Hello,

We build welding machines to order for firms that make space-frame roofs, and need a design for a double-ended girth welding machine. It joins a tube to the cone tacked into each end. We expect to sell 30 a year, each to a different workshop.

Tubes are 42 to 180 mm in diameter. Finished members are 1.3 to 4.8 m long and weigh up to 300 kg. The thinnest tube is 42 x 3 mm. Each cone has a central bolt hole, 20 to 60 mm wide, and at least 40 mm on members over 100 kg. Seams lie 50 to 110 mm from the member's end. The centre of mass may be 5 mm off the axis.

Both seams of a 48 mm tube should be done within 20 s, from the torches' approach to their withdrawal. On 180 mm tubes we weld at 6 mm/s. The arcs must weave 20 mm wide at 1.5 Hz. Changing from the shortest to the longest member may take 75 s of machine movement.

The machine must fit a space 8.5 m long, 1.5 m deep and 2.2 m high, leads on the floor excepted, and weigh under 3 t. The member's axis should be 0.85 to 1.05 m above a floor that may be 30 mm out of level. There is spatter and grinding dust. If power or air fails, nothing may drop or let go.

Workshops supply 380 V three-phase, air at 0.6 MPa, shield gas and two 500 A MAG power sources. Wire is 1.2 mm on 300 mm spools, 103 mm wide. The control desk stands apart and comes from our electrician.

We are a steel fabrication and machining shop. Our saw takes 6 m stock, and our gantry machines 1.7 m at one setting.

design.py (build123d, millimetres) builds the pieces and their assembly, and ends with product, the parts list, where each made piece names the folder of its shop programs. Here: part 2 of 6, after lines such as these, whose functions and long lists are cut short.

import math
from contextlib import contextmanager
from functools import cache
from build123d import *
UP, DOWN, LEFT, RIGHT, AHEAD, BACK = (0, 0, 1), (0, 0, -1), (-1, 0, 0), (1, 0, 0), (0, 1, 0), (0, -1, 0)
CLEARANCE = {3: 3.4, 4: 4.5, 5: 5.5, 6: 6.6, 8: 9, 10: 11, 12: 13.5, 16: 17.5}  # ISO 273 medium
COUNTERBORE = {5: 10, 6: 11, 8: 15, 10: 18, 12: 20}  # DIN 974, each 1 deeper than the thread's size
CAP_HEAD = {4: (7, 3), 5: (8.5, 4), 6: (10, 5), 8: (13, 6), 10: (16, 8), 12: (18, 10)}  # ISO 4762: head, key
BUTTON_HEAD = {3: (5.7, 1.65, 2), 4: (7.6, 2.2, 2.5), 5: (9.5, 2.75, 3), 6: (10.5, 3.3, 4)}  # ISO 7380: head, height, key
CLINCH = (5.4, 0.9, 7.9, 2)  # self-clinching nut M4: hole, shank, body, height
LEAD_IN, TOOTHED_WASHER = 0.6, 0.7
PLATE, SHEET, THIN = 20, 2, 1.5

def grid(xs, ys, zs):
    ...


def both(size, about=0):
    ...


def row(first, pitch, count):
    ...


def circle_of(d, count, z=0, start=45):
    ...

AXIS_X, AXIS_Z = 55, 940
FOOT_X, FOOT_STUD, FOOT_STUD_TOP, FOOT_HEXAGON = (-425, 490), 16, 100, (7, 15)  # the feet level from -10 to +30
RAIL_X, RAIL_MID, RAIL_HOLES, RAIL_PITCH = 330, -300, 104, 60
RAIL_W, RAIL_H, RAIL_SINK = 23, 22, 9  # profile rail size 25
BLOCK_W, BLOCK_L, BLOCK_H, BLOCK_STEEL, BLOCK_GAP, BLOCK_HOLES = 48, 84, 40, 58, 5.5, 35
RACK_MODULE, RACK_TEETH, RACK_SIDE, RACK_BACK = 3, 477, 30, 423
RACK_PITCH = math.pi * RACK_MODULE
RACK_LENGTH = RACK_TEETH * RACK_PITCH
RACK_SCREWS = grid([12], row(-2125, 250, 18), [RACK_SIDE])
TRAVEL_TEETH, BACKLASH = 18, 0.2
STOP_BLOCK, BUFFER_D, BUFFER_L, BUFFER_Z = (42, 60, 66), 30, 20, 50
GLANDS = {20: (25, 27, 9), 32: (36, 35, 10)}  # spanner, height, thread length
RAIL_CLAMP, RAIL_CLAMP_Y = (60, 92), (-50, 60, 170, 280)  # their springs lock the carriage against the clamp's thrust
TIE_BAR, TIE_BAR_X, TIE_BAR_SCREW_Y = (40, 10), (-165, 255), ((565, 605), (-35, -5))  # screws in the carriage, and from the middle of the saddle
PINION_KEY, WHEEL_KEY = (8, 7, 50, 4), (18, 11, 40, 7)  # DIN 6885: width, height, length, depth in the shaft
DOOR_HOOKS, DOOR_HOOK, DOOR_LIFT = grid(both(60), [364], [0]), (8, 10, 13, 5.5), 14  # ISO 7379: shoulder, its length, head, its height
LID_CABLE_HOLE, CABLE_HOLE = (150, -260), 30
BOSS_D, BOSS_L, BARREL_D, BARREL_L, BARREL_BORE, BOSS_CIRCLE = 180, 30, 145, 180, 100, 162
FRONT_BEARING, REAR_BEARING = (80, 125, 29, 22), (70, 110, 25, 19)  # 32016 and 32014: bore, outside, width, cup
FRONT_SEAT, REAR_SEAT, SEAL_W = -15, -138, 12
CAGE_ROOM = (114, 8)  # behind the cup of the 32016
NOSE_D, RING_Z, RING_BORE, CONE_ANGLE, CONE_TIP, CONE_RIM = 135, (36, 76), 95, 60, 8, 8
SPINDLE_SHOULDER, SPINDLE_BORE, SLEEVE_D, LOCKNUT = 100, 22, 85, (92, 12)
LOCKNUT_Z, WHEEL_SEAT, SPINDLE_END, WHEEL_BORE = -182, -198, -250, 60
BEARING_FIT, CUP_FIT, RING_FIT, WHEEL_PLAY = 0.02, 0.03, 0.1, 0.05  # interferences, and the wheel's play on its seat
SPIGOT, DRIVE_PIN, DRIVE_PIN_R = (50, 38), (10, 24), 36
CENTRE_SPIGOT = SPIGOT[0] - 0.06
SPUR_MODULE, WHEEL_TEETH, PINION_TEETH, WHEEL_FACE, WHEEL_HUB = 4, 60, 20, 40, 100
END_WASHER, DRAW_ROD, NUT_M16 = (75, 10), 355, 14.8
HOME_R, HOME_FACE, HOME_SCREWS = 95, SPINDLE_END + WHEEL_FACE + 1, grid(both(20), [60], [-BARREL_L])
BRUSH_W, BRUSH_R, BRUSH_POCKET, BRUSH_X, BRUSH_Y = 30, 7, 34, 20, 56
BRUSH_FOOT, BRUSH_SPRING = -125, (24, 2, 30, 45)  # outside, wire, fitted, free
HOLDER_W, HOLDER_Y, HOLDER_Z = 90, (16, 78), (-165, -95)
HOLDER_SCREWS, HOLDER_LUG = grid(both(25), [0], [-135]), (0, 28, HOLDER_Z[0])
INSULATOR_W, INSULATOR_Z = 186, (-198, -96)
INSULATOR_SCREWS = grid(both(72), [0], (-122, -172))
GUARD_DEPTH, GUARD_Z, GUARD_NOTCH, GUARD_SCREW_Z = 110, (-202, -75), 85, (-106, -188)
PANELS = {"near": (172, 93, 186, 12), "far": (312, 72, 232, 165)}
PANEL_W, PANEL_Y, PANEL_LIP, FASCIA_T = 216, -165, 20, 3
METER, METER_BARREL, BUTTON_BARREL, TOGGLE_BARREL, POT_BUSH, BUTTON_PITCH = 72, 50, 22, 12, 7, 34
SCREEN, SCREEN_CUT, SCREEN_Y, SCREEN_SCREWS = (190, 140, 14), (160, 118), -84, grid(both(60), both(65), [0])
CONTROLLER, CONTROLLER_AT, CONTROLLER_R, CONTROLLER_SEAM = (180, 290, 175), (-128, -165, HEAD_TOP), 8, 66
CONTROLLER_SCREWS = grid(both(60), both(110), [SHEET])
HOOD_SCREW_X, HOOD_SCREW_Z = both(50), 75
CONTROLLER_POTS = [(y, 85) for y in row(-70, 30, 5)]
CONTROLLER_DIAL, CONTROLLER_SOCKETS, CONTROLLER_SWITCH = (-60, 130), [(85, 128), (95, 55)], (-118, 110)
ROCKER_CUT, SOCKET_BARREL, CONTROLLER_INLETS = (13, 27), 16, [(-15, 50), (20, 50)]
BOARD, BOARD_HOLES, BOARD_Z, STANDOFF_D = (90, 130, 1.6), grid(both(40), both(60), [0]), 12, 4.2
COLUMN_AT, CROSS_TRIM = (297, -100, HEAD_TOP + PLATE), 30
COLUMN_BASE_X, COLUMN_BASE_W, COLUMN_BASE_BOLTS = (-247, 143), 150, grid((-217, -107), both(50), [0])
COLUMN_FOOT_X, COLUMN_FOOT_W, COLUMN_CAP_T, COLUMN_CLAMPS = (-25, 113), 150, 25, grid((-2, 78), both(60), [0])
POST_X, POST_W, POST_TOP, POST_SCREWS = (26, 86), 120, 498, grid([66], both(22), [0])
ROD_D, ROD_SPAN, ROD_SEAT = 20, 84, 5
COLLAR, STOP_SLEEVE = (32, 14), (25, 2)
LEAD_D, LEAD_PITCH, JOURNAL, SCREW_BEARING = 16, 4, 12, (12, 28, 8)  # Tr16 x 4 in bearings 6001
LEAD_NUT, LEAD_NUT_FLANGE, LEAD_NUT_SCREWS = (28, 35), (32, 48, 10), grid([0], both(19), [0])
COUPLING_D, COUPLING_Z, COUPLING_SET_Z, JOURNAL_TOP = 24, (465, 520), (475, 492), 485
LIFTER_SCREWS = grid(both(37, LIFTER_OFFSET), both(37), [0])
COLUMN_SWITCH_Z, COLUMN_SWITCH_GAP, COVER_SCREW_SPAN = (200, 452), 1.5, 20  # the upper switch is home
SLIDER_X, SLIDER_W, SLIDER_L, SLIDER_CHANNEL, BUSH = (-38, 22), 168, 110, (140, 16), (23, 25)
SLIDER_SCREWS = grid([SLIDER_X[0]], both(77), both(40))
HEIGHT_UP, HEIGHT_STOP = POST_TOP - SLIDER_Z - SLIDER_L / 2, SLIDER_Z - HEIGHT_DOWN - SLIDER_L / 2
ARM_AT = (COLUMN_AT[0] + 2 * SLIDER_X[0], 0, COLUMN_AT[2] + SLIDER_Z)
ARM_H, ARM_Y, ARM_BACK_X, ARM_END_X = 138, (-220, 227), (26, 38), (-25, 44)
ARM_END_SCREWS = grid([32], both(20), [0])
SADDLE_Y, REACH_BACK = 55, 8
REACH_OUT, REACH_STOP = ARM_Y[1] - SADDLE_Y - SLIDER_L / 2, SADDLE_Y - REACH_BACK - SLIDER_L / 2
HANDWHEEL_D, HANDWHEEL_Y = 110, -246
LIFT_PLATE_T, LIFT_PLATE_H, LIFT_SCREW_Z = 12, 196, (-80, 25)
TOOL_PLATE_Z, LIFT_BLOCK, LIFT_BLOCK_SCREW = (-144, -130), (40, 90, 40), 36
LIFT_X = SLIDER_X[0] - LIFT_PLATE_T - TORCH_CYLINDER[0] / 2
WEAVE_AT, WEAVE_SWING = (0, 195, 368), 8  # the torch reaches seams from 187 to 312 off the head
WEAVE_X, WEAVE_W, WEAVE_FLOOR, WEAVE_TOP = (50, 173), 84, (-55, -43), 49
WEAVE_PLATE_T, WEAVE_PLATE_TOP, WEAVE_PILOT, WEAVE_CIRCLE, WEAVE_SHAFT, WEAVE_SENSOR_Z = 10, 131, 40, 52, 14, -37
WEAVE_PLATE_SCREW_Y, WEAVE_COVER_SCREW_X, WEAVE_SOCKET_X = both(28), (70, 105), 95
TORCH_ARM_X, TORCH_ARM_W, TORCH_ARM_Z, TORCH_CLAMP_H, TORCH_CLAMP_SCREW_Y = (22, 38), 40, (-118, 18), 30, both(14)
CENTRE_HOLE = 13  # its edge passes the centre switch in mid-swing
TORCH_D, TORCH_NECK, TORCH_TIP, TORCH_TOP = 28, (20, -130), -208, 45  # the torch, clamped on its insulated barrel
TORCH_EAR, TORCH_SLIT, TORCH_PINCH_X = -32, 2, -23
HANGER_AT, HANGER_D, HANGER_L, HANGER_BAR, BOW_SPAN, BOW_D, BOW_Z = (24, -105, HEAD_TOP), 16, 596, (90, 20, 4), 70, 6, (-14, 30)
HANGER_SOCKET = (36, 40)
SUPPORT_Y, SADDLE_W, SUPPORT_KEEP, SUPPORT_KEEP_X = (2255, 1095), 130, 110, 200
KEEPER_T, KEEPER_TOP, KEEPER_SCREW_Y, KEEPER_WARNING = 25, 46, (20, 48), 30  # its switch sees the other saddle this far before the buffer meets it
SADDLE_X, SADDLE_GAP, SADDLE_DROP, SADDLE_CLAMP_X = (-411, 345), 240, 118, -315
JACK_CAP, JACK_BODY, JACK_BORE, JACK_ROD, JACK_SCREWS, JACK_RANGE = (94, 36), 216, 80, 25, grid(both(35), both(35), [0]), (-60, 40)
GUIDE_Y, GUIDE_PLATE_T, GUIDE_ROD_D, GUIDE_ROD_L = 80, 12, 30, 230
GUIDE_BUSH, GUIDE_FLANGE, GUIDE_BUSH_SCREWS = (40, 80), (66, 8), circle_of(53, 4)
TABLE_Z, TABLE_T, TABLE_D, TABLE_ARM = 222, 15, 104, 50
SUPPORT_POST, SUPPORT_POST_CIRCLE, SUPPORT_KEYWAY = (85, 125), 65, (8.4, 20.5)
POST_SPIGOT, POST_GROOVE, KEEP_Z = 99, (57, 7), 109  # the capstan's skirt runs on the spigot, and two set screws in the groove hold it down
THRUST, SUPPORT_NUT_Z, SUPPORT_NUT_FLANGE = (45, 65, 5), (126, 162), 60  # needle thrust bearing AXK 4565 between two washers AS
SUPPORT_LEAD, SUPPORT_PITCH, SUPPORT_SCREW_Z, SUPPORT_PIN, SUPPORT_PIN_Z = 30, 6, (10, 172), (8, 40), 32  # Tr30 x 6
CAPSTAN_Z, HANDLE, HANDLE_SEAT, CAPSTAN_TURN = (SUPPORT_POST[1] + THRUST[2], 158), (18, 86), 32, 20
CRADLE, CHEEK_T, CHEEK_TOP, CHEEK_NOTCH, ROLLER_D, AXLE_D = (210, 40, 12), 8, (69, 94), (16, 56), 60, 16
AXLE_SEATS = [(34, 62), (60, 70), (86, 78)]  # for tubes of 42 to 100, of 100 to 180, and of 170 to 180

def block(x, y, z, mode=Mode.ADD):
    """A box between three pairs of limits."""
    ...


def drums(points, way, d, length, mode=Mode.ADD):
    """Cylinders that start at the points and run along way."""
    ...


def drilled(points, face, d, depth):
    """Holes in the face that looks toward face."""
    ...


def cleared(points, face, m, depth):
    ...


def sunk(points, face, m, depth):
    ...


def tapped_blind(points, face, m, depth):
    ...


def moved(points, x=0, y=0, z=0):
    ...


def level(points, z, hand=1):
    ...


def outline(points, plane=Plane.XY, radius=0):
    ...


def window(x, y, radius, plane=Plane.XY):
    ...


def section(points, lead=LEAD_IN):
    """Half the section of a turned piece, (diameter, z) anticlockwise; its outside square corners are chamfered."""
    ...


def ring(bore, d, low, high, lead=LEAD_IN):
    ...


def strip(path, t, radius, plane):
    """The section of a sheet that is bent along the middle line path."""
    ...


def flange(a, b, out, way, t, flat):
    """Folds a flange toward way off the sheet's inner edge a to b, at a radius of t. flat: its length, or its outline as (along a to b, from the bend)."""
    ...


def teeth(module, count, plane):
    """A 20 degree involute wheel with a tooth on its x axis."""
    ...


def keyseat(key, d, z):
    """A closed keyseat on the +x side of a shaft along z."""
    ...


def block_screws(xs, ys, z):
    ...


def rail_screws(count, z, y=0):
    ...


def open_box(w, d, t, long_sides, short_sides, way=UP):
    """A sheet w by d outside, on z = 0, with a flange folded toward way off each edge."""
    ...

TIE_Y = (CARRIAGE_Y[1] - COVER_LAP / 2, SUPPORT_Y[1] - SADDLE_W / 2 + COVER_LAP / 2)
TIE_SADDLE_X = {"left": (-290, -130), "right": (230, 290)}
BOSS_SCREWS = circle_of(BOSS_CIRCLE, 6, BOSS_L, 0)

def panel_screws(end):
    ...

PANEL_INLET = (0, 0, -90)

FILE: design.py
@cache
def make_bearing_housing():
    fit, relief, front, rear = BARREL_D - 0.06, BARREL_D - 1, FRONT_BEARING[1] - CUP_FIT, REAR_BEARING[1] - CUP_FIT
    with BuildPart() as housing:
        revolve(section([(rear, -BARREL_L), (relief, -BARREL_L), (relief, -PLATE - 2), (fit, -PLATE), (fit, 0), (BOSS_D, 0), (BOSS_D, BOSS_L),
                         (front, BOSS_L), (front, FRONT_SEAT), (CAGE_ROOM[0], FRONT_SEAT), (CAGE_ROOM[0], FRONT_SEAT - CAGE_ROOM[1]),
                         (BARREL_BORE, FRONT_SEAT - CAGE_ROOM[1]), (BARREL_BORE, REAR_SEAT), (rear, REAR_SEAT)]), Axis.Z)
        sunk(BOSS_SCREWS, UP, 8, BOSS_L)
        tapped_blind(HOME_SCREWS, DOWN, 5, 11)
    return housing.part


WHEEL_KEY_Z = (WHEEL_SEAT + SPINDLE_END) / 2
WHEEL_KEYWAY, THREAD_RELIEF = WHEEL_BORE / 2 + WHEEL_KEY[1] - WHEEL_KEY[3] + 0.4, (66.5, 5)


@cache
def make_spindle():
    front, rear, nose, seat = FRONT_BEARING[0] + BEARING_FIT, REAR_BEARING[0], RING_BORE + RING_FIT, WHEEL_BORE - WHEEL_PLAY
    shoulder, groove = FRONT_SEAT + FRONT_BEARING[2], LOCKNUT_Z + 2
    with BuildPart() as spindle:
        revolve(section([(SPINDLE_BORE, SPINDLE_END), (seat, SPINDLE_END), (seat, WHEEL_SEAT), (rear, WHEEL_SEAT), (rear, groove), (THREAD_RELIEF[0], groove),
                         (THREAD_RELIEF[0], groove + THREAD_RELIEF[1]), (rear, groove + THREAD_RELIEF[1]), (rear, REAR_SEAT + 4), (front - 4, REAR_SEAT + 4), (front - 4, FRONT_SEAT - 2),
                         (front, FRONT_SEAT - 2), (front, shoulder), (SPINDLE_SHOULDER, shoulder), (SPINDLE_SHOULDER, RING_Z[0]), (nose, RING_Z[0]), (nose, RING_Z[1]),
                         (SPIGOT[0], RING_Z[1]), (SPIGOT[0], RING_Z[1] - SPIGOT[1] - 2), (SPINDLE_BORE, RING_Z[1] - SPIGOT[1] - 2)]), Axis.Z)
        keyseat(WHEEL_KEY, WHEEL_BORE, WHEEL_KEY_Z)
        drilled([(DRIVE_PIN_R, 0, RING_Z[1])], UP, DRIVE_PIN[0], DRIVE_PIN[1] / 2 + 4)
    return spindle.part


@cache
def make_centre():
    spigot, height = CENTRE_SPIGOT, round((NOSE_D - CONE_TIP) / 2 / math.tan(math.radians(CONE_ANGLE / 2)))
    with BuildPart() as centre:
        revolve(section([(0, -SPIGOT[1]), (spigot, -SPIGOT[1]), (spigot, 0), (NOSE_D, 0), (NOSE_D, CONE_RIM), (CONE_TIP, CONE_RIM + height), (0, CONE_RIM + height)]), Axis.Z)
        tapped_blind([(0, 0, -SPIGOT[1])], DOWN, 16, 30)
        drilled([(DRIVE_PIN_R, 0, 0)], DOWN, DRIVE_PIN[0] + 0.2, DRIVE_PIN[1] / 2 + 2)
    return centre.part


@cache
def make_current_ring():
    with BuildPart() as collar:
        revolve(ring(RING_BORE, NOSE_D, RING_Z[0], RING_Z[1] - 0.5), Axis.Z)
    return collar.part


@cache
def make_seal_sleeve():
    with BuildPart() as sleeve:
        revolve(ring(REAR_BEARING[0] + 0.05, SLEEVE_D, LOCKNUT_Z, REAR_SEAT - REAR_BEARING[2]), Axis.Z)
    return sleeve.part


@cache
def make_end_washer():
    with BuildPart() as washer:
        revolve(ring(CLEARANCE[16], END_WASHER[0], -END_WASHER[1], 0), Axis.Z)
    return washer.part


@cache
def make_spindle_wheel():
    back = SPINDLE_END - 1
    with BuildPart() as wheel:
        extrude(teeth(SPUR_MODULE, WHEEL_TEETH, Plane.XY.offset(back)), amount=WHEEL_FACE, dir=UP)
        revolve(section([(0, back), (WHEEL_HUB / 2 + WHEEL_BORE / 2, back), (WHEEL_HUB, back + 1), (WHEEL_HUB, WHEEL_SEAT), (0, WHEEL_SEAT)]), Axis.Z)
        drums([(0, 0, back)], UP, WHEEL_BORE, WHEEL_SEAT - back, Mode.SUBTRACT)
        chamfer(wheel.edges().filter_by(GeomType.CIRCLE).filter_by(lambda e: abs(e.radius - WHEEL_BORE / 2) < 0.01), LEAD_IN)
        block((0, WHEEL_KEYWAY), both(WHEEL_KEY[0] / 2), (back, WHEEL_SEAT), Mode.SUBTRACT)
        drilled([(-HOME_R, 0, back)], DOWN, 18, WHEEL_FACE)  # the home switch looks for this hole
    return wheel.part


HOME_BRACKET_T = 4


@cache
def make_home_bracket():
    with BuildPart() as bracket:
        extrude(window(both(30), (52, HOME_R + 15), 4), amount=-HOME_BRACKET_T)
        cleared(level(HOME_SCREWS, 0), UP, 5, HOME_BRACKET_T)
        drilled([(0, HOME_R, 0)], UP, 12, HOME_BRACKET_T)
    return bracket.part


@cache
def make_brush_insulator():
    with BuildPart() as plate:
        block(both(INSULATOR_W / 2), (0, HOLDER_Y[0]), INSULATOR_Z)
        cleared(INSULATOR_SCREWS, BACK, 6, HOLDER_Y[0])
        sunk(HOLDER_SCREWS, BACK, 8, HOLDER_Y[0])
        for s in (1, -1):
            tapped_blind(grid([s * INSULATOR_W / 2], [HOLDER_Y[0] / 2], GUARD_SCREW_Z), (s, 0, 0), 4, 11)
    return plate.part


@cache
def make_brush_holder():
    with BuildPart() as holder:
        block(both(HOLDER_W / 2), HOLDER_Y, HOLDER_Z)
        for x in both(BRUSH_X):
            extrude(window(both(BRUSH_W / 2, x), both(BRUSH_W / 2, BRUSH_Y), BRUSH_R, Plane.XY.offset(HOLDER_Z[1])), amount=-BRUSH_POCKET, mode=Mode.SUBTRACT)
        drilled(grid(both(BRUSH_X), [BRUSH_Y], HOLDER_Z[1:]), UP, BRUSH_SPRING[0] + 1, HOLDER_Z[1] - BRUSH_FOOT + BRUSH_SPRING[2])
        tapped_blind(moved(HOLDER_SCREWS, y=HOLDER_Y[0]), BACK, 8, 16)
        tapped_blind([HOLDER_LUG], DOWN, 8, 14)
    return holder.part


@cache
def make_brush_spring():
    with BuildPart() as spring:
        revolve(ring(BRUSH_SPRING[0] - 2 * BRUSH_SPRING[1], BRUSH_SPRING[0], 0, BRUSH_SPRING[2], 0), Axis.Z)
    return spring.part


@cache
def make_brush_guard():
    t = THIN
    x, y, z = INSULATOR_W / 2 - t, GUARD_DEPTH - t, GUARD_Z[0] + 2 * t
    with BuildPart() as guard:
        block(both(x), (y, y + t), (z, GUARD_Z[1]))
        for s in (1, -1):
            flange((s * x, y, z), (s * x, y, GUARD_Z[1]), (s, 0, 0), BACK, t, y - t - 1)
            cleared(grid([s * INSULATOR_W / 2], [HOLDER_Y[0] / 2], GUARD_SCREW_Z), (-s, 0, 0), 4, t)
        flange((-x, y, z), (x, y, z), DOWN, BACK, t, y - t - 45)
        drilled([(0, GUARD_DEPTH, 0)], AHEAD, 2 * GUARD_NOTCH, t)
    return guard.part


# ---------------------------------------------------------------- panels and weave controller

def fascia_plane(end):
    """The sloping face of a panel, with its origin in the middle of the top edge, and its length."""
    h, top, bottom, _ = PANELS[end]
    return Plane((-top, 0, 0), x_dir=BACK, z_dir=(-h, 0, bottom - top)), round(math.hypot(h, bottom - top))


def fascia_screws(end):
    return grid(both(PANEL_W / 2 - 12), (-95 if end == "near" else -175, 30 - fascia_plane(end)[1]), [0])


def fascia_items(end):
    """What a panel carries: the barrel's diameter and the places."""
    y, xs = -PANELS[end][3], row(-2 * BUTTON_PITCH, BUTTON_PITCH, 5)
    buttons = {"Green button": xs[0:3:2], "Stop button": xs[1:2], "Yellow button": xs[3:]}
    return {"Meter": (METER_BARREL, grid(both(39), [y - METER / 2], [0])), "Potentiometer": (POT_BUSH, grid((-48, 14), [y - 102], [0])),
            "Toggle switch": (TOGGLE_BARREL, grid([62], [y - 102], [0])), **{name: (BUTTON_BARREL, grid(x, [y - 142], [0])) for name, x in buttons.items()}}


def panel_edge(end, z):
    """Where the lip's bend begins, behind the slanted fascia."""
    h, top, bottom, _ = PANELS[end]
    return -top + (bottom - top) * z / h + 2 * SHEET * math.hypot(h, bottom - top) / h


def panel_lip(end, s):
    t, face = SHEET, fascia_plane(end)[0]
    flange(*[Vector(panel_edge(end, z), s * (PANEL_W / 2 - t), z) for z in (4 * t - PANELS[end][0], -4 * t)], face.z_dir, (0, -s, 0), t, PANEL_LIP - 2 * t)
    drilled([p for p in map(face.from_local_coords, fascia_screws(end)) if p.Y * s > 0], face.z_dir, CLINCH[0], t)


def panel_side(end):
    # the second side is welded in, as the press brake can't close so deep a box
    h, plane = PANELS[end][0], Plane.XZ.offset(PANEL_W / 2 - SHEET)
    extrude(outline([(0, 0), (panel_edge(end, 0), 0), (panel_edge(end, -h), -h), (0, -h)], plane), amount=SHEET, dir=BACK)
    panel_lip(end, -1)


def panel_housing(end):
    (h, top, bottom, _), t = PANELS[end], SHEET
    y0, y1, z0, z1 = t - PANEL_W / 2, PANEL_W / 2 - 2 * t, 2 * t - h, -2 * t
    block((-t, 0), (y0, y1), (z0, z1))
    flange((-t, y0, z1), (-t, y1, z1), UP, LEFT, t, top - 2 * t)
    flange((-t, y0, z0), (-t, y1, z0), DOWN, LEFT, t, bottom - 3 * t)
    flange((-t, y1, z0), (-t, y1, z1), AHEAD, LEFT, t, [(0, 0), (z1 - z0, 0), (z1 - z0, -panel_edge(end, z1) - 2 * t), (0, -panel_edge(end, z0) - 2 * t)])
    panel_lip(end, 1)
    cleared(panel_screws(end), RIGHT, 6, t)
    drilled([PANEL_INLET], RIGHT, CABLE_HOLE, t)


def fascia(end):
    extrude(window(both(PANEL_W / 2), (-fascia_plane(end)[1], 0), 3), amount=FASCIA_T)
    cleared(fascia_screws(end), DOWN, 4, FASCIA_T)
    for barrel, points in fascia_items(end).values():
        drilled(points, DOWN, barrel + 0.4, FASCIA_T)


@cache
def make_near_panel_housing():
    with BuildPart() as housing:
        panel_housing("near")
    return housing.part


@cache
def make_far_panel_housing():
    with BuildPart() as housing:
        panel_housing("far")
    return housing.part


@cache
def make_near_panel_side():
    with BuildPart() as side:
        panel_side("near")
    return side.part


@cache
def make_far_panel_side():
    with BuildPart() as side:
        panel_side("far")
    return side.part


@cache
def make_near_fascia():
    with BuildPart() as plate:
        fascia("near")
    return plate.part


@cache
def make_far_fascia():
    with BuildPart() as plate:
        fascia("far")
        extrude(window(both(SCREEN_CUT[0] / 2), both(SCREEN_CUT[1] / 2, SCREEN_Y), 2), amount=FASCIA_T, mode=Mode.SUBTRACT)
        cleared(moved(SCREEN_SCREWS, y=SCREEN_Y), DOWN, 4, FASCIA_T)
    return plate.part


CONTROLLER_FRONT = -CONTROLLER[0] / 2


def controller_holes(x, relief=0):
    for barrel, spots in ((POT_BUSH, CONTROLLER_POTS + [CONTROLLER_DIAL]), (SOCKET_BARREL, CONTROLLER_SOCKETS)):
        drilled([(x, *p) for p in spots], LEFT, barrel + 0.4, SHEET)
    block((x, x + SHEET), both(ROCKER_CUT[0] / 2, CONTROLLER_SWITCH[0]), both(ROCKER_CUT[1] / 2 + relief, CONTROLLER_SWITCH[1]), Mode.SUBTRACT)


@cache
def make_controller_chassis():
    w, d, h = CONTROLLER[0] - 2 * SHEET, CONTROLLER[1] - 2 * THIN, CONTROLLER[2] - THIN - 3 * SHEET
    span = d - 4 * SHEET
    with BuildPart() as chassis:
        open_box(w, d, SHEET, [(0, 0), (span, 0), (span, h - 4), (span - 4, h), (4, h), (0, h - 4)], HOOD_SCREW_Z + 4)
        controller_holes(-w / 2)
        cleared(CONTROLLER_SCREWS, UP, 6, SHEET)
        drilled(BOARD_HOLES, DOWN, STANDOFF_D, SHEET)
        drilled([(w / 2, *p) for p in CONTROLLER_INLETS], RIGHT, SOCKET_BARREL + 0.4, SHEET)
        drilled(grid(HOOD_SCREW_X, [d / 2], [HOOD_SCREW_Z]), AHEAD, CLINCH[0], d)
    return chassis.part


@cache
def make_controller_hood():
    y, z = (CONTROLLER[1] - THIN) / 2, CONTROLLER[2] - THIN / 2
    with BuildPart() as hood:
        extrude(strip([(-y, CONTROLLER_SEAM), (-y, z), (y, z), (y, CONTROLLER_SEAM)], THIN, CONTROLLER_R, Plane.YZ), amount=CONTROLLER[0] / 2, both=True)
        cleared(grid(HOOD_SCREW_X, [CONTROLLER[1] / 2], [HOOD_SCREW_Z]), AHEAD, 4, CONTROLLER[1])
    return hood.part


@cache
def make_controller_fascia():
    with BuildPart() as plate:
        extrude(window(both(CONTROLLER[1] / 2 - SHEET), (1, CONTROLLER[2] - SHEET), CONTROLLER_R, Plane.YZ.offset(CONTROLLER_FRONT)), amount=SHEET)
        controller_holes(CONTROLLER_FRONT, 1)
    return plate.part


@cache
def make_weave_board():
    with BuildPart() as board:
        block(both(BOARD[0] / 2), both(BOARD[1] / 2), (0, BOARD[2]))
        drilled(BOARD_HOLES, DOWN, 3.2, BOARD[2])
    return board.part


# ---------------------------------------------------------------- torch column, arm and weave unit

RODS = grid([0], both(ROD_SPAN / 2), [0])
SLOT_W = 10.3


@cache
def make_column_base():
    with BuildPart() as base:
        block(COLUMN_BASE_X, both(COLUMN_BASE_W / 2), (-PLATE, 0))
        cleared(COLUMN_BASE_BOLTS, UP, 12, PLATE)
        with BuildSketch():
            with Locations(*COLUMN_CLAMPS):
                SlotCenterToCenter(2 * CROSS_TRIM, SLOT_W)
        extrude(amount=-PLATE, mode=Mode.SUBTRACT)
    return base.part


def rod_seats(z, face, t):
    """Seats for the two guide rods in the face at z, with their screw holes."""
    drilled(level(RODS, z), face, ROD_D + 0.02, ROD_SEAT)
    sunk(level(RODS, z - face[2] * t), -Vector(face), 8, t)


def bearing_seat(z, t):
    drilled([(0, 0, z)], UP, SCREW_BEARING[1] - BEARING_FIT, SCREW_BEARING[2])
    drilled([(0, 0, z)], UP, 21, t)


@cache
def make_column_foot():
    t = COLUMN_CAP_T
    with BuildPart() as foot:
        block(COLUMN_FOOT_X, both(COLUMN_FOOT_W / 2), (0, t))
        rod_seats(t, UP, t)
        bearing_seat(t, t)
        sunk(POST_SCREWS, DOWN, 8, t)
        drilled(COLUMN_CLAMPS, DOWN, 10, t)
        tapped_blind(grid(COLUMN_FOOT_X[:1], both(COVER_SCREW_SPAN), [t / 2]), LEFT, 4, 9)
    return foot.part


@cache
def make_column_cap():
    t = COLUMN_CAP_T
    with BuildPart() as cap:
        block((COLUMN_FOOT_X[0], POST_X[1]), both(POST_W / 2), (0, t))
        rod_seats(0, DOWN, t)
        drilled([(0, 0, t)], UP, COUPLING_D + 1, t)
        sunk(level(POST_SCREWS, t), UP, 8, t)
        drilled(level(LIFTER_SCREWS, t), UP, 6, t)
        tapped_blind(grid(COLUMN_FOOT_X[:1], both(COVER_SCREW_SPAN), [t / 2]), LEFT, 4, 9)
    return cap.part


@cache
def make_column_post():
    with BuildPart() as post:
        block(POST_X, both(POST_W / 2), (COLUMN_CAP_T, POST_TOP))
        tapped_blind(level(POST_SCREWS, COLUMN_CAP_T), DOWN, 8, 18)
        tapped_blind(level(POST_SCREWS, POST_TOP), UP, 8, 18)
        drilled(grid(POST_X[1:], [0], COLUMN_SWITCH_Z), RIGHT, 12, 20)
        cleared(grid(POST_X[:1], [0], COLUMN_SWITCH_Z), LEFT, 12, POST_X[1] - POST_X[0] - 20)
    return post.part


def guide_rod(length):
    drums([(0, 0, 0)], UP, ROD_D, length)
    tapped_blind([(0, 0, length)], UP, 8, 22)
    tapped_blind([(0, 0, 0)], DOWN, 8, 22)


@cache
def make_column_rod():
    with BuildPart() as rod:
        guide_rod(POST_TOP - COLUMN_CAP_T + 2 * ROD_SEAT)
        chamfer(rod.edges().filter_by(GeomType.CIRCLE).group_by(SortBy.RADIUS)[-1], LEAD_IN)
    return rod.part


@cache
def make_arm_rod():
    with BuildPart() as rod:
        guide_rod(ARM_Y[1] - ARM_Y[0] + 2 * ROD_SEAT)
        chamfer(rod.edges().filter_by(GeomType.CIRCLE).group_by(SortBy.RADIUS)[-1], LEAD_IN)
    return rod.part


def stop_sleeve(length):
    """It backs a stop collar, whose set screw alone would slip under the lead screw's thrust."""
    drums([(0, 0, 0)], UP, STOP_SLEEVE[0], length)
    drilled([(0, 0, 0)], DOWN, STOP_SLEEVE[0] - 2 * STOP_SLEEVE[1], length)


@cache
def make_column_sleeve():
    with BuildPart() as sleeve:
        stop_sleeve(HEIGHT_STOP - COLLAR[1] - COLUMN_CAP_T)
    return sleeve.part


@cache
def make_arm_sleeve():
    with BuildPart() as sleeve:
        stop_sleeve(REACH_STOP - COLLAR[1] - ARM_Y[0])
    return sleeve.part


COLUMN_COVER_SCREWS = grid([COLUMN_FOOT_X[0] - SHEET], both(COVER_SCREW_SPAN), (COLUMN_CAP_T / 2, POST_TOP + COLUMN_CAP_T / 2))
ARM_COVER_SCREWS = grid([ARM_END_X[0] - SHEET], (ARM_Y[0] - PLATE / 2, ARM_Y[1] + PLATE / 2), both(COVER_SCREW_SPAN))


@cache
def make_column_cover():
    with BuildPart() as cover:
        extrude(window(both(POST_W / 2), (4, POST_TOP + COLUMN_CAP_T - 4), 3, Plane.YZ.offset(COLUMN_FOOT_X[0])), amount=-SHEET)
        cleared(COLUMN_COVER_SCREWS, LEFT, 4, SHEET)
    return cover.part


@cache
def make_arm_cover():
    with BuildPart() as cover:
        extrude(window((ARM_Y[0] - PLATE, ARM_Y[1] + PLATE), both(ARM_H / 2 - 1), 3, Plane.YZ.offset(ARM_END_X[0])), amount=-SHEET)
        cleared(ARM_COVER_SCREWS, LEFT, 4, SHEET)
    return cover.part


@cache
def make_coupling():
    with BuildPart() as coupling:
        revolve(ring(JOURNAL + 0.02, COUPLING_D, 0, COUPLING_Z[1] - COUPLING_Z[0]), Axis.Z)
        drilled(grid([-COUPLING_D / 2], [0], [z - COUPLING_Z[0] for z in COUPLING_SET_Z]), LEFT, 5, COUPLING_D / 2)
    return coupling.part


@cache
def make_slider():
    z = SLIDER_L / 2
    with BuildPart() as slider:
        block(SLIDER_X, both(SLIDER_W / 2), both(z))
        block((SLIDER_X[0], SLIDER_X[0] + SLIDER_CHANNEL[1]), both(SLIDER_CHANNEL[0] / 2), both(z), Mode.SUBTRACT)
        drilled(level(RODS, -z), DOWN, BUSH[0], SLIDER_L)
        drilled([(0, 0, -z)], DOWN, LEAD_NUT[0], SLIDER_L)
        tapped_blind(level(LEAD_NUT_SCREWS, -z), DOWN, 5, 13)
        tapped_blind(SLIDER_SCREWS, LEFT, 6, 14)
    return slider.part


ARM_SCREWS = [(ARM_BACK_X[0], COLUMN_AT[1] + y, z) for _, y, z in SLIDER_SCREWS]
LIFT_PLATE_SCREWS = [(SLIDER_X[0] - LIFT_PLATE_T, z, y) for _, y, z in SLIDER_SCREWS]


@cache
def make_arm_back():
    with BuildPart() as back:
        block(ARM_BACK_X, ARM_Y, both(ARM_H / 2))
        sunk(ARM_SCREWS, LEFT, 6, ARM_BACK_X[1] - ARM_BACK_X[0])
        for y, face in zip(ARM_Y, (BACK, AHEAD)):
            tapped_blind([(x, y, z) for x, z, _ in ARM_END_SCREWS], face, 6, 14)
    return back.part


@cache
def make_arm_end():
    with BuildPart() as end:
        block(ARM_END_X, both(ARM_H / 2), (-PLATE, 0))
        rod_seats(0, UP, PLATE)
        bearing_seat(0, PLATE)
        sunk(level(ARM_END_SCREWS, -PLATE), DOWN, 6, PLATE)
        tapped_blind(grid(ARM_END_X[:1], both(COVER_SCREW_SPAN), [-PLATE / 2]), LEFT, 4, 9)
    return end.part


@cache
def make_lift_plate():
    x = SLIDER_X[0] - LIFT_PLATE_T
    with BuildPart() as plate:
        block((x, SLIDER_X[0]), both(SLIDER_L / 2), both(LIFT_PLATE_H / 2))
        sunk(LIFT_PLATE_SCREWS, LEFT, 6, LIFT_PLATE_T)
        drilled(grid([x], [0], LIFT_SCREW_Z), LEFT, 6, LIFT_PLATE_T)
    return plate.part


@cache
def make_lift_block():
    with BuildPart() as spacer:
        block(both(LIFT_BLOCK[0] / 2), both(LIFT_BLOCK[1] / 2), (-LIFT_BLOCK[2], 0))
        cleared(grid([0], both(LIFT_BLOCK_SCREW), [0]), UP, 6, LIFT_BLOCK[2])
    return spacer.part


TONGUE_X, TONGUE_Y = ARM_AT[0] + LIFT_X, SADDLE_Y - WEAVE_AT[1]
WEAVE_FLOOR_MID = sum(WEAVE_FLOOR) / 2
WEAVE_SCREWS = [(WEAVE_X[0] - WEAVE_PLATE_T, y, z) for y, z, _ in circle_of(WEAVE_CIRCLE, 4)]


@cache
def make_weave_bracket():
    (x0, x1), y, tongue, end = WEAVE_X, WEAVE_W / 2, 2 * TONGUE_X - WEAVE_X[1], TONGUE_Y - LIFT_BLOCK[1] / 2
    with BuildPart() as bracket:
        extrude(outline([(x0, -y), (tongue, -y), (tongue, end), (x1, end), (x1, y), (x0, y)], Plane.XY.offset(WEAVE_FLOOR[0]), 2), amount=WEAVE_FLOOR[1] - WEAVE_FLOOR[0])
        cleared(grid([TONGUE_X], both(LIFT_BLOCK_SCREW, TONGUE_Y), WEAVE_FLOOR[1:]), UP, 6, WEAVE_FLOOR[1] - WEAVE_FLOOR[0])
        tapped_blind(grid([x0], WEAVE_PLATE_SCREW_Y, [WEAVE_FLOOR_MID]), LEFT, 5, 11)
        for s in (1, -1):
            tapped_blind(grid(WEAVE_COVER_SCREW_X, [s * y], [WEAVE_FLOOR_MID]), (0, s, 0), 4, 9)
    return bracket.part


@cache
def make_weave_plate():
    x, t = WEAVE_X[0] - WEAVE_PLATE_T, WEAVE_PLATE_T
    with BuildPart() as plate:
        block((x, x + t), both(WEAVE_W / 2), (WEAVE_FLOOR[0] - 3, WEAVE_PLATE_TOP))
        drilled([(x, 0, 0)], LEFT, WEAVE_PILOT, t)
        sunk(WEAVE_SCREWS + grid([x], WEAVE_PLATE_SCREW_Y, [WEAVE_FLOOR_MID]), LEFT, 5, t)
        drilled([(x, 0, WEAVE_SENSOR_Z)], LEFT, 8, t)
    return plate.part


WEAVE_COVER_X = (WEAVE_X[0] + 0.5, WEAVE_X[1] - THIN)
WEAVE_SKIRT = (WEAVE_FLOOR[0] - 3, WEAVE_FLOOR[1] + 0.5, WEAVE_COVER_SCREW_X[1] + 12)  # the lower edges, and where they step


@cache
def make_weave_side():
    # welded into the cover, as the press brake can't close so narrow a box
    (x0, x1), (deep, short, step) = WEAVE_COVER_X, WEAVE_SKIRT
    corners = [(x0, WEAVE_TOP), (x1 + 2 * THIN, WEAVE_TOP), (x1 + 2 * THIN, short), (step, short), (step, deep), (x0, deep)]
    with BuildPart() as side:
        extrude(outline(corners, Plane.XZ.offset(WEAVE_W / 2)), amount=THIN, dir=BACK)
        cleared(grid(WEAVE_COVER_SCREW_X, [-WEAVE_W / 2], [WEAVE_FLOOR_MID]), AHEAD, 4, THIN)
    return side.part


@cache
def make_weave_cover():
    (x0, x1), t, y, z = WEAVE_COVER_X, THIN, WEAVE_W / 2 - THIN, WEAVE_TOP - THIN
    deep, short, step = z - t - WEAVE_SKIRT[0], z - t - WEAVE_SKIRT[1], WEAVE_SKIRT[2] - x0
    with BuildPart() as cover:
        block((x0, x1), (-y - t, y), (z, z + t))
        flange((x1, -y - t, z), (x1, y, z), RIGHT, DOWN, t, deep)
        flange((x0, y, z), (x1, y, z), AHEAD, DOWN, t, [(0, 0), (x1 - x0, 0), (x1 - x0, short), (step, short), (step, deep), (0, deep)])
        cleared(grid(WEAVE_COVER_SCREW_X, [WEAVE_W / 2 + t], [WEAVE_FLOOR_MID]), AHEAD, 4, t)
        drilled([(WEAVE_SOCKET_X, 0, WEAVE_TOP)], UP, SOCKET_BARREL + 0.4, t)
    return cover.part


TORCH_CLAMP_Z = TORCH_ARM_Z[0] + TORCH_CLAMP_H / 2


@cache
def make_torch_arm():
    t = TORCH_ARM_X[1] - TORCH_ARM_X[0]
    with BuildPart() as arm:
        block(TORCH_ARM_X, both(TORCH_ARM_W / 2), TORCH_ARM_Z)
        drilled([(TORCH_ARM_X[1], 0, 0)], RIGHT, WEAVE_SHAFT + 0.02, t)
        drilled([(TORCH_ARM_X[0] + t / 2, 0, TORCH_ARM_Z[1])], UP, 6, TORCH_ARM_Z[1])
        cleared(grid(TORCH_ARM_X[1:], TORCH_CLAMP_SCREW_Y, [TORCH_CLAMP_Z]), RIGHT, 5, t)
        drilled([(TORCH_ARM_X[1], CENTRE_HOLE / 2, WEAVE_SENSOR_Z)], RIGHT, CENTRE_HOLE, t)
    return arm.part


@cache
def make_torch_clamp():
    x, y, z = TORCH_ARM_X[0], TORCH_ARM_W / 2, TORCH_CLAMP_H / 2
    with BuildPart() as clamp:
        block((TORCH_EAR, x), both(y), both(z))
        drilled([(0, 0, z)], UP, TORCH_D + 0.05, TORCH_CLAMP_H)
        block((TORCH_EAR, 0), both(TORCH_SLIT / 2), both(z), Mode.SUBTRACT)
        tapped_blind(grid([x], TORCH_CLAMP_SCREW_Y, [0]), RIGHT, 5, 10)
        cleared([(TORCH_PINCH_X, y, 0)], AHEAD, 6, y)
        drilled([(TORCH_PINCH_X, -y, 0)], BACK, 6, y)
    return clamp.part


HANGER_SCREW = (0, HANGER_SOCKET[0] / 2, HANGER_SOCKET[1] / 2)


@cache
def make_hanger_socket():
    with BuildPart() as socket:
        revolve(ring(HANGER_D + 0.2, HANGER_SOCKET[0], 0, HANGER_SOCKET[1]), Axis.Z)
        drilled([HANGER_SCREW], AHEAD, 8, HANGER_SOCKET[0] / 2)
    return socket.part


@cache
def make_hanger_rod():
    with BuildPart() as rod:
        drums([(0, 0, 0)], UP, HANGER_D, HANGER_L)
        tapped_blind([(0, 0, HANGER_L)], UP, 6, 14)
    return rod.part


@cache
def make_hanger_bar():
    with BuildPart() as bar:
        extrude(window(both(HANGER_BAR[0] / 2), both(HANGER_BAR[1] / 2), 4), amount=HANGER_BAR[2])
        cleared(grid((-BOW_SPAN / 2, 0, BOW_SPAN / 2), [0], [0]), DOWN, BOW_D, HANGER_BAR[2])
    return bar.part

# ---------------------------------------------------------------- work supports

def saddle_plate(x, side):
    block(x, both(SADDLE_W / 2), (0, PLATE))
    sunk(block_screws([math.copysign(RAIL_X, x[0]) - AXIS_X], [0], PLATE), UP, 6, PLATE)
    sunk(grid([TIE_BAR_X[side == "right"] - AXIS_X], TIE_BAR_SCREW_Y[1], [PLATE]), UP, 8, PLATE)
    tapped_blind(grid([v - AXIS_X for v in TIE_SADDLE_X[side]], [TIE_Y[1] - SUPPORT_Y[1]], [PLATE]), UP, 5, 11)


@cache
def make_left_saddle():
    with BuildPart() as plate:
        saddle_plate((SADDLE_X[0], -SADDLE_GAP / 2), "left")
        drilled([(SADDLE_CLAMP_X, 0, PLATE)], UP, 12, PLATE)
    return plate.part


@cache
def make_right_saddle():
    with BuildPart() as plate:
        saddle_plate((SADDLE_GAP / 2, SADDLE_X[1]), "right")
        drilled(grid([SUPPORT_KEEP_X], KEEPER_SCREW_Y, [PLATE]), UP, 8, PLATE)
    return plate.part


KEEPER_BUFFER = (0, SADDLE_W / 2 + SUPPORT_KEEP - BUFFER_L, PLATE / 2)
KEEPER_SWITCH_Y = SADDLE_W / 2 + SUPPORT_KEEP + KEEPER_WARNING


@cache
def make_keeper():
    """It butts on the second support's saddle, and carries the buffer and the switch that guard the sliding support."""
    heel, butt, nose, tip, arm = KEEPER_SCREW_Y[0] - 12, SADDLE_W / 2, KEEPER_BUFFER[1], KEEPER_SWITCH_Y + 15, KEEPER_TOP - PLATE
    corners = [(heel, PLATE), (butt, PLATE), (butt, 0), (nose, 0), (nose, arm), (tip, arm), (tip, KEEPER_TOP), (heel, KEEPER_TOP)]
    with BuildPart() as keeper:
        extrude(outline(corners, Plane.YZ), amount=KEEPER_T / 2, both=True)
        cleared(grid([0], KEEPER_SCREW_Y, [KEEPER_TOP]), UP, 8, KEEPER_TOP - PLATE)
        drilled([(0, KEEPER_SWITCH_Y, KEEPER_TOP)], UP, 12, PLATE)
        tapped_blind([KEEPER_BUFFER], AHEAD, 8, 13)
    return keeper.part


@cache
def make_saddle_drop():
    with BuildPart() as plate:
        block(both(PLATE / 2), both(SADDLE_W / 2), (-SADDLE_DROP, 0))
    return plate.part


@cache
def make_saddle_floor():
    with BuildPart() as plate:
        block(both(SADDLE_GAP / 2 + PLATE), both(SADDLE_W / 2), (-PLATE, 0))
        cleared(JACK_SCREWS, UP, 10, PLATE)
    return plate.part


@cache
def make_guide_plate():
    x, nose = JACK_CAP[0] / 2 + 3, GUIDE_FLANGE[0] / 2
    with BuildPart() as plate:
        extrude(outline([(-x, -x), (x, -x), (x, x), (nose, GUIDE_Y + nose), (-nose, GUIDE_Y + nose), (-x, x)], radius=4), amount=GUIDE_PLATE_T)
        cleared(JACK_SCREWS, DOWN, 10, GUIDE_PLATE_T)
        drilled([(0, 0, 0)], DOWN, 41, GUIDE_PLATE_T)
        drilled([(0, GUIDE_Y, 0)], DOWN, GUIDE_BUSH[0], GUIDE_PLATE_T)
        drilled(moved(GUIDE_BUSH_SCREWS, y=GUIDE_Y), DOWN, 6, GUIDE_PLATE_T)
    return plate.part


SUPPORT_POST_SCREWS = circle_of(SUPPORT_POST_CIRCLE, 4)


@cache
def make_support_table():
    with BuildPart() as table:
        with BuildSketch():
            Circle(TABLE_D / 2)
            with Locations((0, GUIDE_Y / 2)):
                SlotCenterToCenter(GUIDE_Y, TABLE_ARM, rotation=90)
        extrude(amount=-TABLE_T)
        drilled([(0, 0, 0)], UP, 20, TABLE_T)
        cleared(SUPPORT_POST_SCREWS, UP, 8, TABLE_T)
        cleared([(0, GUIDE_Y, 0)], UP, 12, TABLE_T)
    return table.part


@cache
def make_support_rod():
    with BuildPart() as rod:
        revolve(ring(0, GUIDE_ROD_D, 0, GUIDE_ROD_L), Axis.Z)
        tapped_blind([(0, 0, GUIDE_ROD_L)], UP, 12, 26)
    return rod.part


@cache
def make_support_post():
    """Its bore guides the screw, whose pin runs in the two keyways."""
    (d, h), bore, spigot, (low, high) = SUPPORT_POST, SUPPORT_LEAD + 0.1, THRUST[1] + 0.02, both(POST_GROOVE[1] / 2, KEEP_Z)
    with BuildPart() as post:
        revolve(section([(bore, 0), (d, 0), (d, POST_SPIGOT), (spigot, POST_SPIGOT), (spigot, h), (bore, h)]), Axis.Z)
        revolve(ring(POST_GROOVE[0], d, low, high, 0), Axis.Z, mode=Mode.SUBTRACT)
        block(both(SUPPORT_KEYWAY[1]), both(SUPPORT_KEYWAY[0] / 2), (0, h), Mode.SUBTRACT)
        tapped_blind(SUPPORT_POST_SCREWS, DOWN, 8, 18)
    return post.part


HANDLE_WAYS, HANDLE_Z = [RIGHT, AHEAD, LEFT, BACK], sum(CAPSTAN_Z) / 2


@cache
def make_capstan_hub():
    d, bore, skirt, (low, high), slant = SUPPORT_POST[0], THRUST[0] - 3 * BEARING_FIT, THRUST[1] + 0.1, CAPSTAN_Z, Vector(-1, -1, 0).normalized()
    with BuildPart() as hub:
        revolve(section([(skirt, POST_SPIGOT + 1), (d, POST_SPIGOT + 1), (d, high), (bore, high), (bore, low), (skirt, low)]), Axis.Z)
        for way in HANDLE_WAYS:
            drums([Vector(way) * HANDLE_SEAT + Vector(0, 0, HANDLE_Z)], way, HANDLE[0] + 0.1, d / 2, Mode.SUBTRACT)
        drilled([slant * d / 2 + Vector(0, 0, HANDLE_Z)], slant, 6, d / 2)
        drilled([(d / 2, 0, KEEP_Z)], RIGHT, 6, d)
    return hub.part


@cache
def make_capstan_handle():
    with BuildPart() as handle:
        revolve(ring(0, HANDLE[0], 0, HANDLE[1], 1), Axis.Z)
    return handle.part


@cache
def make_cradle_base():
    with BuildPart() as base:
        block(both(CRADLE[0] / 2), both(CRADLE[1] / 2), (0, CRADLE[2]))
        cleared([(0, 0, 0)], DOWN, 12, CRADLE[2])
    return base.part


@cache
def make_cradle_cheek():
    """A comb that rises toward its ends; the rollers' axles are dropped into the pair of slots that suits the tube."""
    end, (notch, floor), slot = CRADLE[0] / 2, CHEEK_NOTCH, AXLE_D + 0.3
    half = [(end, 0), (end, CHEEK_TOP[1]), (notch, CHEEK_TOP[0]), (notch, floor)]
    with BuildPart() as cheek:
        with BuildSketch(Plane.XZ):
            Polygon(*half, *[(-x, z) for x, z in half[::-1]], align=None)
            with Locations(*[(s * x, z + AXLE_D + 0.15) for x, z in AXLE_SEATS for s in (1, -1)]):
                SlotCenterToCenter(2 * AXLE_D, slot, rotation=90, mode=Mode.SUBTRACT)
        extrude(amount=CHEEK_T / 2, both=True)
    return cheek.part


@cache
def make_roller():
    with BuildPart() as roller:
        revolve(ring(AXLE_D + 0.2, ROLLER_D, *both(CRADLE[1] / 2 - 0.5), 1), Axis.Z)
    return roller.part


AXLE_GRIP, CLIP = CRADLE[1] / 2 + CHEEK_T, (12, 23, 1.3)  # DIN 6799: groove, outside, thickness


@cache
def make_roller_axle():
    z0, z1 = AXLE_GRIP + 0.5, AXLE_GRIP + 0.5 + CLIP[2] + 0.1
    with BuildPart() as axle:
        revolve(section([(0, -AXLE_GRIP - 4), (22, -AXLE_GRIP - 4), (22, -AXLE_GRIP), (AXLE_D, -AXLE_GRIP), (AXLE_D, z0), (CLIP[0], z0), (CLIP[0], z1), (AXLE_D, z1), (AXLE_D, z1 + 4), (0, z1 + 4)], 0), Axis.Z)
        chamfer(axle.edges().filter_by(GeomType.CIRCLE).group_by(Axis.Z)[-1], LEAD_IN)
    return axle.part


# ---------------------------------------------------------------- bought: fasteners

def hexagon(af, z=0):
    with BuildSketch(Plane.XY.offset(z)) as sketch:
        RegularPolygon(af / 2, 6, major_radius=False)
    return sketch.sketch


def shank(m, length):
    return [(0, -length), (m - 1, -length), (m, 0.5 - length), (m, 0)]


@cache
def make_cap_screw(m, length):
    head, key = CAP_HEAD[m]
    with BuildPart() as screw:
        revolve(section([*shank(m, length), (head, 0), (head, 0.9 * m), (head - 0.2 * m, m), (0, m)], 0), Axis.Z)
        extrude(hexagon(key, m), amount=-0.55 * m, mode=Mode.SUBTRACT)
    return screw.part


@cache
def make_button_screw(m, length):
    head, height, key = BUTTON_HEAD[m]
    with BuildPart() as screw:
        revolve(section([*shank(m, length), (head, 0), (head, 0.15 * height), (0.85 * head, 0.55 * height), (1.25 * key, height), (0, height)], 0), Axis.Z)
        extrude(hexagon(key, height), amount=-0.6 * height, mode=Mode.SUBTRACT)
    return screw.part


@cache
def make_set_screw(m, length):
    with BuildPart() as screw:
        revolve(section([*shank(m, length), (0, 0)], 0), Axis.Z)
        extrude(hexagon(m / 2), amount=-0.4 * m, mode=Mode.SUBTRACT)
    return screw.part


@cache
def make_stud(m, length):
    with BuildPart() as stud:
        revolve(section([*shank(m, length), (0, 0)], 0), Axis.Z)
    return stud.part


@cache
def make_nut(m, af, height):
    with BuildPart() as nut:
        extrude(hexagon(af), amount=height)
        drilled([(0, 0, 0)], DOWN, m, height)
    return nut.part


@cache
def make_ring(bore, d, height, lead=0):
    """Washers, bushes, pins, plugs, bearing rings and round nuts."""
    with BuildPart() as piece:
        revolve(ring(bore, d, 0, height, lead), Axis.Z)
    return piece.part


@cache
def make_key(width, height, length, _):
    with BuildPart() as key:
        with BuildSketch(Plane.YZ):
            SlotOverall(length, width, rotation=90)
        extrude(amount=height)
    return key.part


@cache
def make_clip():
    with BuildPart() as clip:
        revolve(ring(*CLIP[:2], 0, CLIP[2], 0), Axis.Z)
        block((0, CLIP[1]), both(0.42 * CLIP[0]), (0, CLIP[2]), Mode.SUBTRACT)
    return clip.part


@cache
def make_standoff():
    with BuildPart() as standoff:
        revolve(ring(3, STANDOFF_D, 0, BOARD_Z, 0), Axis.Z)
    return standoff.part


@cache
def make_clinch_nut():
    hole, shank_l, d, height = CLINCH
    with BuildPart() as nut:
        revolve(section([(4, -shank_l), (hole, -shank_l), (hole, 0), (d, 0), (d, height), (4, height)], 0), Axis.Z)
    return nut.part


@cache
def make_cable_bush(hole, length):
    with BuildPart() as bush:
        revolve(section([(hole - 6, -length), (hole, -length), (hole, 0), (hole + 8, 0), (hole + 8, 3), (hole - 6, 3)], 0), Axis.Z)
    return bush.part


@cache
def make_gland(m):
    spanner, height, length = GLANDS[m]
    with BuildPart() as gland:
        revolve(section([(0, -length), (m, -length), (m, height - 8), (spanner - 2, height - 8), (0.7 * m + 2, height), (0, height)], 0), Axis.Z)
        extrude(hexagon(spanner), amount=7)
        extrude(hexagon(spanner, 10), amount=height - 18)
        drilled([(0, 0, height)], UP, round(0.65 * m), height + length)
    return gland.part


@cache
def make_shoulder_screw():
    d, length, head, height = DOOR_HOOK
    with BuildPart() as screw:
        revolve(section([*shank(6, 11), (d, 0), (d, length), (head, length), (head, length + height), (0, length + height)], 0), Axis.Z)
        extrude(hexagon(4, length + height), amount=-3.3, mode=Mode.SUBTRACT)
    return screw.part


@cache
def make_clinch_stud():
    with BuildPart() as stud:
        revolve(section([(0, 0), (6, 0), (6, 11.4), (4.8, 12), (0, 12)], 0), Axis.Z)
    return stud.part


@cache
def make_toothed_washer():
    with BuildPart() as washer:
        revolve(ring(6.4, 11, 0, TOOTHED_WASHER, 0), Axis.Z)
        with PolarLocations(5.5, 8):
            Box(2.4, 1.6, 2 * TOOTHED_WASHER, mode=Mode.SUBTRACT)
    return washer.part


@cache
def make_hanger_bow():
    x = BOW_SPAN / 2
    with BuildPart() as bow:
        with BuildLine(Plane.XZ) as path:
            Line((-x, BOW_Z[0]), (-x, BOW_Z[1]))
            ThreePointArc((-x, BOW_Z[1]), (0, BOW_Z[1] + x), (x, BOW_Z[1]))
            Line((x, BOW_Z[1]), (x, BOW_Z[0]))
        with BuildSketch(Plane((-x, 0, BOW_Z[0]))):
            Circle(BOW_D / 2)
        sweep(path=path.line)
    return bow.part


# ---------------------------------------------------------------- bought: guides, bearings and screws

def rail_section(play=0):
    w, n, h = RAIL_W / 2 + play, RAIL_W / 2 - 3 + play, RAIL_H + play
    side = [(w, -play), (w, 10), (n, 13), (n, 15), (w, 17.5), (w, h - 1), (w - 1, h)]
    return outline(side + [(-x, z) for x, z in side[::-1]], Plane.XZ)


@cache
def make_rail(holes):
    with BuildPart() as rail:
        extrude(rail_section(), amount=holes * RAIL_PITCH / 2, both=True)
        with Locations(*rail_screws(holes, RAIL_H)):
            CounterBoreHole(3.5, 5.5, RAIL_SINK, RAIL_H)
    return rail.part


@cache
def make_guide_block():
    with BuildPart() as guide:
        block(both(BLOCK_W / 2), both(BLOCK_STEEL / 2), (BLOCK_GAP, BLOCK_H))
        block(both(BLOCK_W / 2 - 0.5), both(BLOCK_L / 2 - 4), (BLOCK_GAP, BLOCK_H - 1))
        extrude(rail_section(0.05), amount=BLOCK_L, both=True, mode=Mode.SUBTRACT)
        drilled(block_screws([0], [0], BLOCK_H), UP, 6, 8)
    return guide.part


@cache
def make_block_seals():
    with BuildPart() as seals:
        for s in (1, -1):
            block(both(BLOCK_W / 2 - 1), (s * (BLOCK_L / 2 - 4), s * BLOCK_L / 2), (BLOCK_GAP, BLOCK_H - 2))
        extrude(rail_section(0.05), amount=BLOCK_L, both=True, mode=Mode.SUBTRACT)
    return seals.part


@cache
def make_rail_clamp():
    with BuildPart() as clamp:
        block(both(RAIL_CLAMP[0] / 2), both(RAIL_CLAMP[1] / 2), (BLOCK_GAP, BLOCK_H))
        extrude(rail_section(0.05), amount=RAIL_CLAMP[1], both=True, mode=Mode.SUBTRACT)
        drilled(block_screws([0], [0], BLOCK_H), UP, 6, 10)
    return clamp.part


@cache
def make_rack():
    depth, flank = 2.25 * RACK_MODULE, math.tan(math.radians(20))
    mouth = (RACK_PITCH + BACKLASH / 2) / 4 + RACK_MODULE * flank
    root, end = mouth - depth * flank, RACK_LENGTH / 2
    tooth = [(RACK_SIDE - depth, root), (RACK_SIDE, mouth), (RACK_SIDE, RACK_PITCH - mouth), (RACK_SIDE - depth, RACK_PITCH - root)]
    edge = [(x, start + y) for start in row(-end, RACK_PITCH, RACK_TEETH) for x, y in tooth]
    with BuildPart() as rack:
        extrude(Face(Wire.make_polygon([(0, -end), (RACK_SIDE - depth, -end), *edge, (RACK_SIDE - depth, end), (0, end)])), amount=RACK_SIDE, dir=UP)
        with Locations(*RACK_SCREWS):
            CounterBoreHole(CLEARANCE[8] / 2, COUNTERBORE[8] / 2, 9, RACK_SIDE)
    return rack.part


def raceway(bearing):
    """The cup's raceway: its diameters at the back and at the front."""
    return bearing[1] - 20, bearing[1] - 7


@cache
def make_bearing_cup(bearing):
    (small, large), d, width = raceway(bearing), bearing[1], bearing[3]
    with BuildPart() as cup:
        revolve(section([(small, 0), (d - 2, 0), (d, 1), (d, width), (large, width)], 0), Axis.Z)
    return cup.part


@cache
def make_bearing_cone(bearing):
    (small, large), bore, width, cup = raceway(bearing), bearing[0], bearing[2], bearing[3]
    rise = (large - small) / cup
    with BuildPart() as cone:
        revolve(section([(bore, 0), (bore + 9, 0), (bore + 9, 3), (small + 3 * rise - 0.1, 3), (large - 0.1, cup), (large - 12, width - 4), (large - 14, width), (bore + 2, width), (bore, width - 1)], 0), Axis.Z)
    return cone.part


@cache
def make_lip_seal(shaft, d):
    with BuildPart() as seal:
        revolve(section([(d - 5, 0), (d, 0), (d, SEAL_W), (shaft + 2, SEAL_W), (shaft, 4), (shaft + 5, 1), (shaft + 7, SEAL_W - 3), (d - 5, SEAL_W - 3)], 0), Axis.Z)
    return seal.part


@cache
def make_locknut():
    with BuildPart() as nut:
        revolve(ring(REAR_BEARING[0], LOCKNUT[0], 0, LOCKNUT[1]), Axis.Z)
        with PolarLocations(LOCKNUT[0] / 2, 4):
            Box(7, 8, 2 * LOCKNUT[1], mode=Mode.SUBTRACT)
    return nut.part


@cache
def make_height_screw():
    foot = COLUMN_CAP_T - SCREW_BEARING[2]
    with BuildPart() as screw:
        revolve(section([(0, foot), (JOURNAL, foot), (JOURNAL, COLUMN_CAP_T), (LEAD_D, COLUMN_CAP_T), (LEAD_D, COUPLING_Z[0]), (JOURNAL, COUPLING_Z[0]), (JOURNAL, JOURNAL_TOP), (0, JOURNAL_TOP)], 0.3), Axis.Z)
        block((-JOURNAL, 0.5 - JOURNAL / 2), both(JOURNAL), (COUPLING_Z[0] + 4, JOURNAL_TOP), Mode.SUBTRACT)
    return screw.part


@cache
def make_reach_screw():
    tail, nose = HANDWHEEL_Y - 24, ARM_Y[1] + SCREW_BEARING[2]
    with BuildPart() as screw:
        revolve(section([(0, tail), (JOURNAL, tail), (JOURNAL, ARM_Y[0]), (LEAD_D, ARM_Y[0]), (LEAD_D, ARM_Y[1]), (JOURNAL, ARM_Y[1]), (JOURNAL, nose), (0, nose)], 0.3), Axis.Z)
        block((-JOURNAL, 0.5 - JOURNAL / 2), both(JOURNAL), (tail, HANDWHEEL_Y - 2), Mode.SUBTRACT)
    return screw.part


@cache
def make_lead_nut():
    w, length, t = LEAD_NUT_FLANGE
    with BuildPart() as nut:
        drums([(0, 0, 0)], DOWN, length, t)
        block(both(w / 2), both(length), both(t), Mode.INTERSECT)
        drums([(0, 0, 0)], UP, LEAD_NUT[0] - 0.04, LEAD_NUT[1])
        drilled([(0, 0, -t)], DOWN, LEAD_D + 0.1, t + LEAD_NUT[1])
        cleared(LEAD_NUT_SCREWS, UP, 5, t)
    return nut.part


COLLAR_SCREW = (-COLLAR[0] / 2, 0, COLLAR[1] / 2)


@cache
def make_shaft_collar():
    with BuildPart() as collar:
        revolve(ring(ROD_D, COLLAR[0], 0, COLLAR[1]), Axis.Z)
        drilled([COLLAR_SCREW], LEFT, 6, COLLAR[0] / 2)
    return collar.part


@cache
def make_support_screw():
    with BuildPart() as screw:
        revolve(ring(0, SUPPORT_LEAD, *SUPPORT_SCREW_Z, 1), Axis.Z)
        drilled([(0, 0, SUPPORT_SCREW_Z[1])], UP, 12, 22)
        drilled([(SUPPORT_LEAD / 2, 0, SUPPORT_PIN_Z)], RIGHT, SUPPORT_PIN[0], SUPPORT_LEAD)
    return screw.part


@cache
def make_support_nut():
    bore, d, (low, high), seat = SUPPORT_LEAD + 0.1, THRUST[0] + BEARING_FIT, SUPPORT_NUT_Z, CAPSTAN_Z[1]
    with BuildPart() as nut:
        revolve(section([(bore, low), (d, low), (d, seat), (SUPPORT_NUT_FLANGE, seat), (SUPPORT_NUT_FLANGE, high), (bore, high)]), Axis.Z)
    return nut.part


@cache
def make_thrust_race():
    bore, d, height = THRUST
    with BuildPart() as race:
        revolve(ring(bore + 0.2, d, 0, 1, 0), Axis.Z)
        revolve(ring(bore + 1, d - 1, 1, height - 1.05, 0), Axis.Z)  # the cage with its needles
    return race.part


@cache
def make_guide_bush():
    (d, length), (flange_d, t) = GUIDE_BUSH, GUIDE_FLANGE
    with BuildPart() as bush:
        revolve(section([(GUIDE_ROD_D + 0.06, t - length), (d - 0.03, t - length), (d - 0.03, 0), (flange_d, 0), (flange_d, t), (GUIDE_ROD_D + 0.06, t)]), Axis.Z)
        cleared(GUIDE_BUSH_SCREWS, DOWN, 6, t)
    return bush.part


@cache
def make_handwheel():
    rim, z = HANDWHEEL_D / 2 - 6, 28
    with BuildPart() as wheel:
        with BuildSketch(Plane.XZ):
            with Locations((rim, z)):
                RectangleRounded(12, 13, 4.5)
        revolve(axis=Axis.Z)
        revolve(ring(0, 28, 0, z + 4, 1), Axis.Z)
        with BuildSketch(Plane.XY.offset(z - 1.5)):
            with PolarLocations(rim / 2, 3, 60):
                Rectangle(rim, 11)
        extrude(amount=3.5)
        drums([(rim - 9, 0, z + 8)], LEFT, 11, 44)  # the handle, folded in
        drilled([(0, 0, 0)], DOWN, JOURNAL, 24)
        drilled([(-14, 0, 10)], LEFT, 5, 14)
    return wheel.part


@cache
def make_levelling_foot():
    low, high = FOOT_HEXAGON
    with BuildPart() as foot:
        revolve(section([(0, 0), (90, 0), (90, 4), (36, low), (FOOT_STUD, low), (FOOT_STUD, FOOT_STUD_TOP), (0, FOOT_STUD_TOP)]), Axis.Z)
        extrude(hexagon(24, low), amount=high - low)
    return foot.part


@cache
def make_buffer():
    with BuildPart() as buffer:
        revolve(section([(0, -11), (8, -11), (8, 0), (BUFFER_D, 0), (BUFFER_D, BUFFER_L), (0, BUFFER_L)]), Axis.Z)
    return buffer.part


# ---------------------------------------------------------------- bought: motors and cylinders

WORM_R, WORM_SHAFT, SLEEVE_OD, ENCODER = 12, 18, 40, (58, 40)
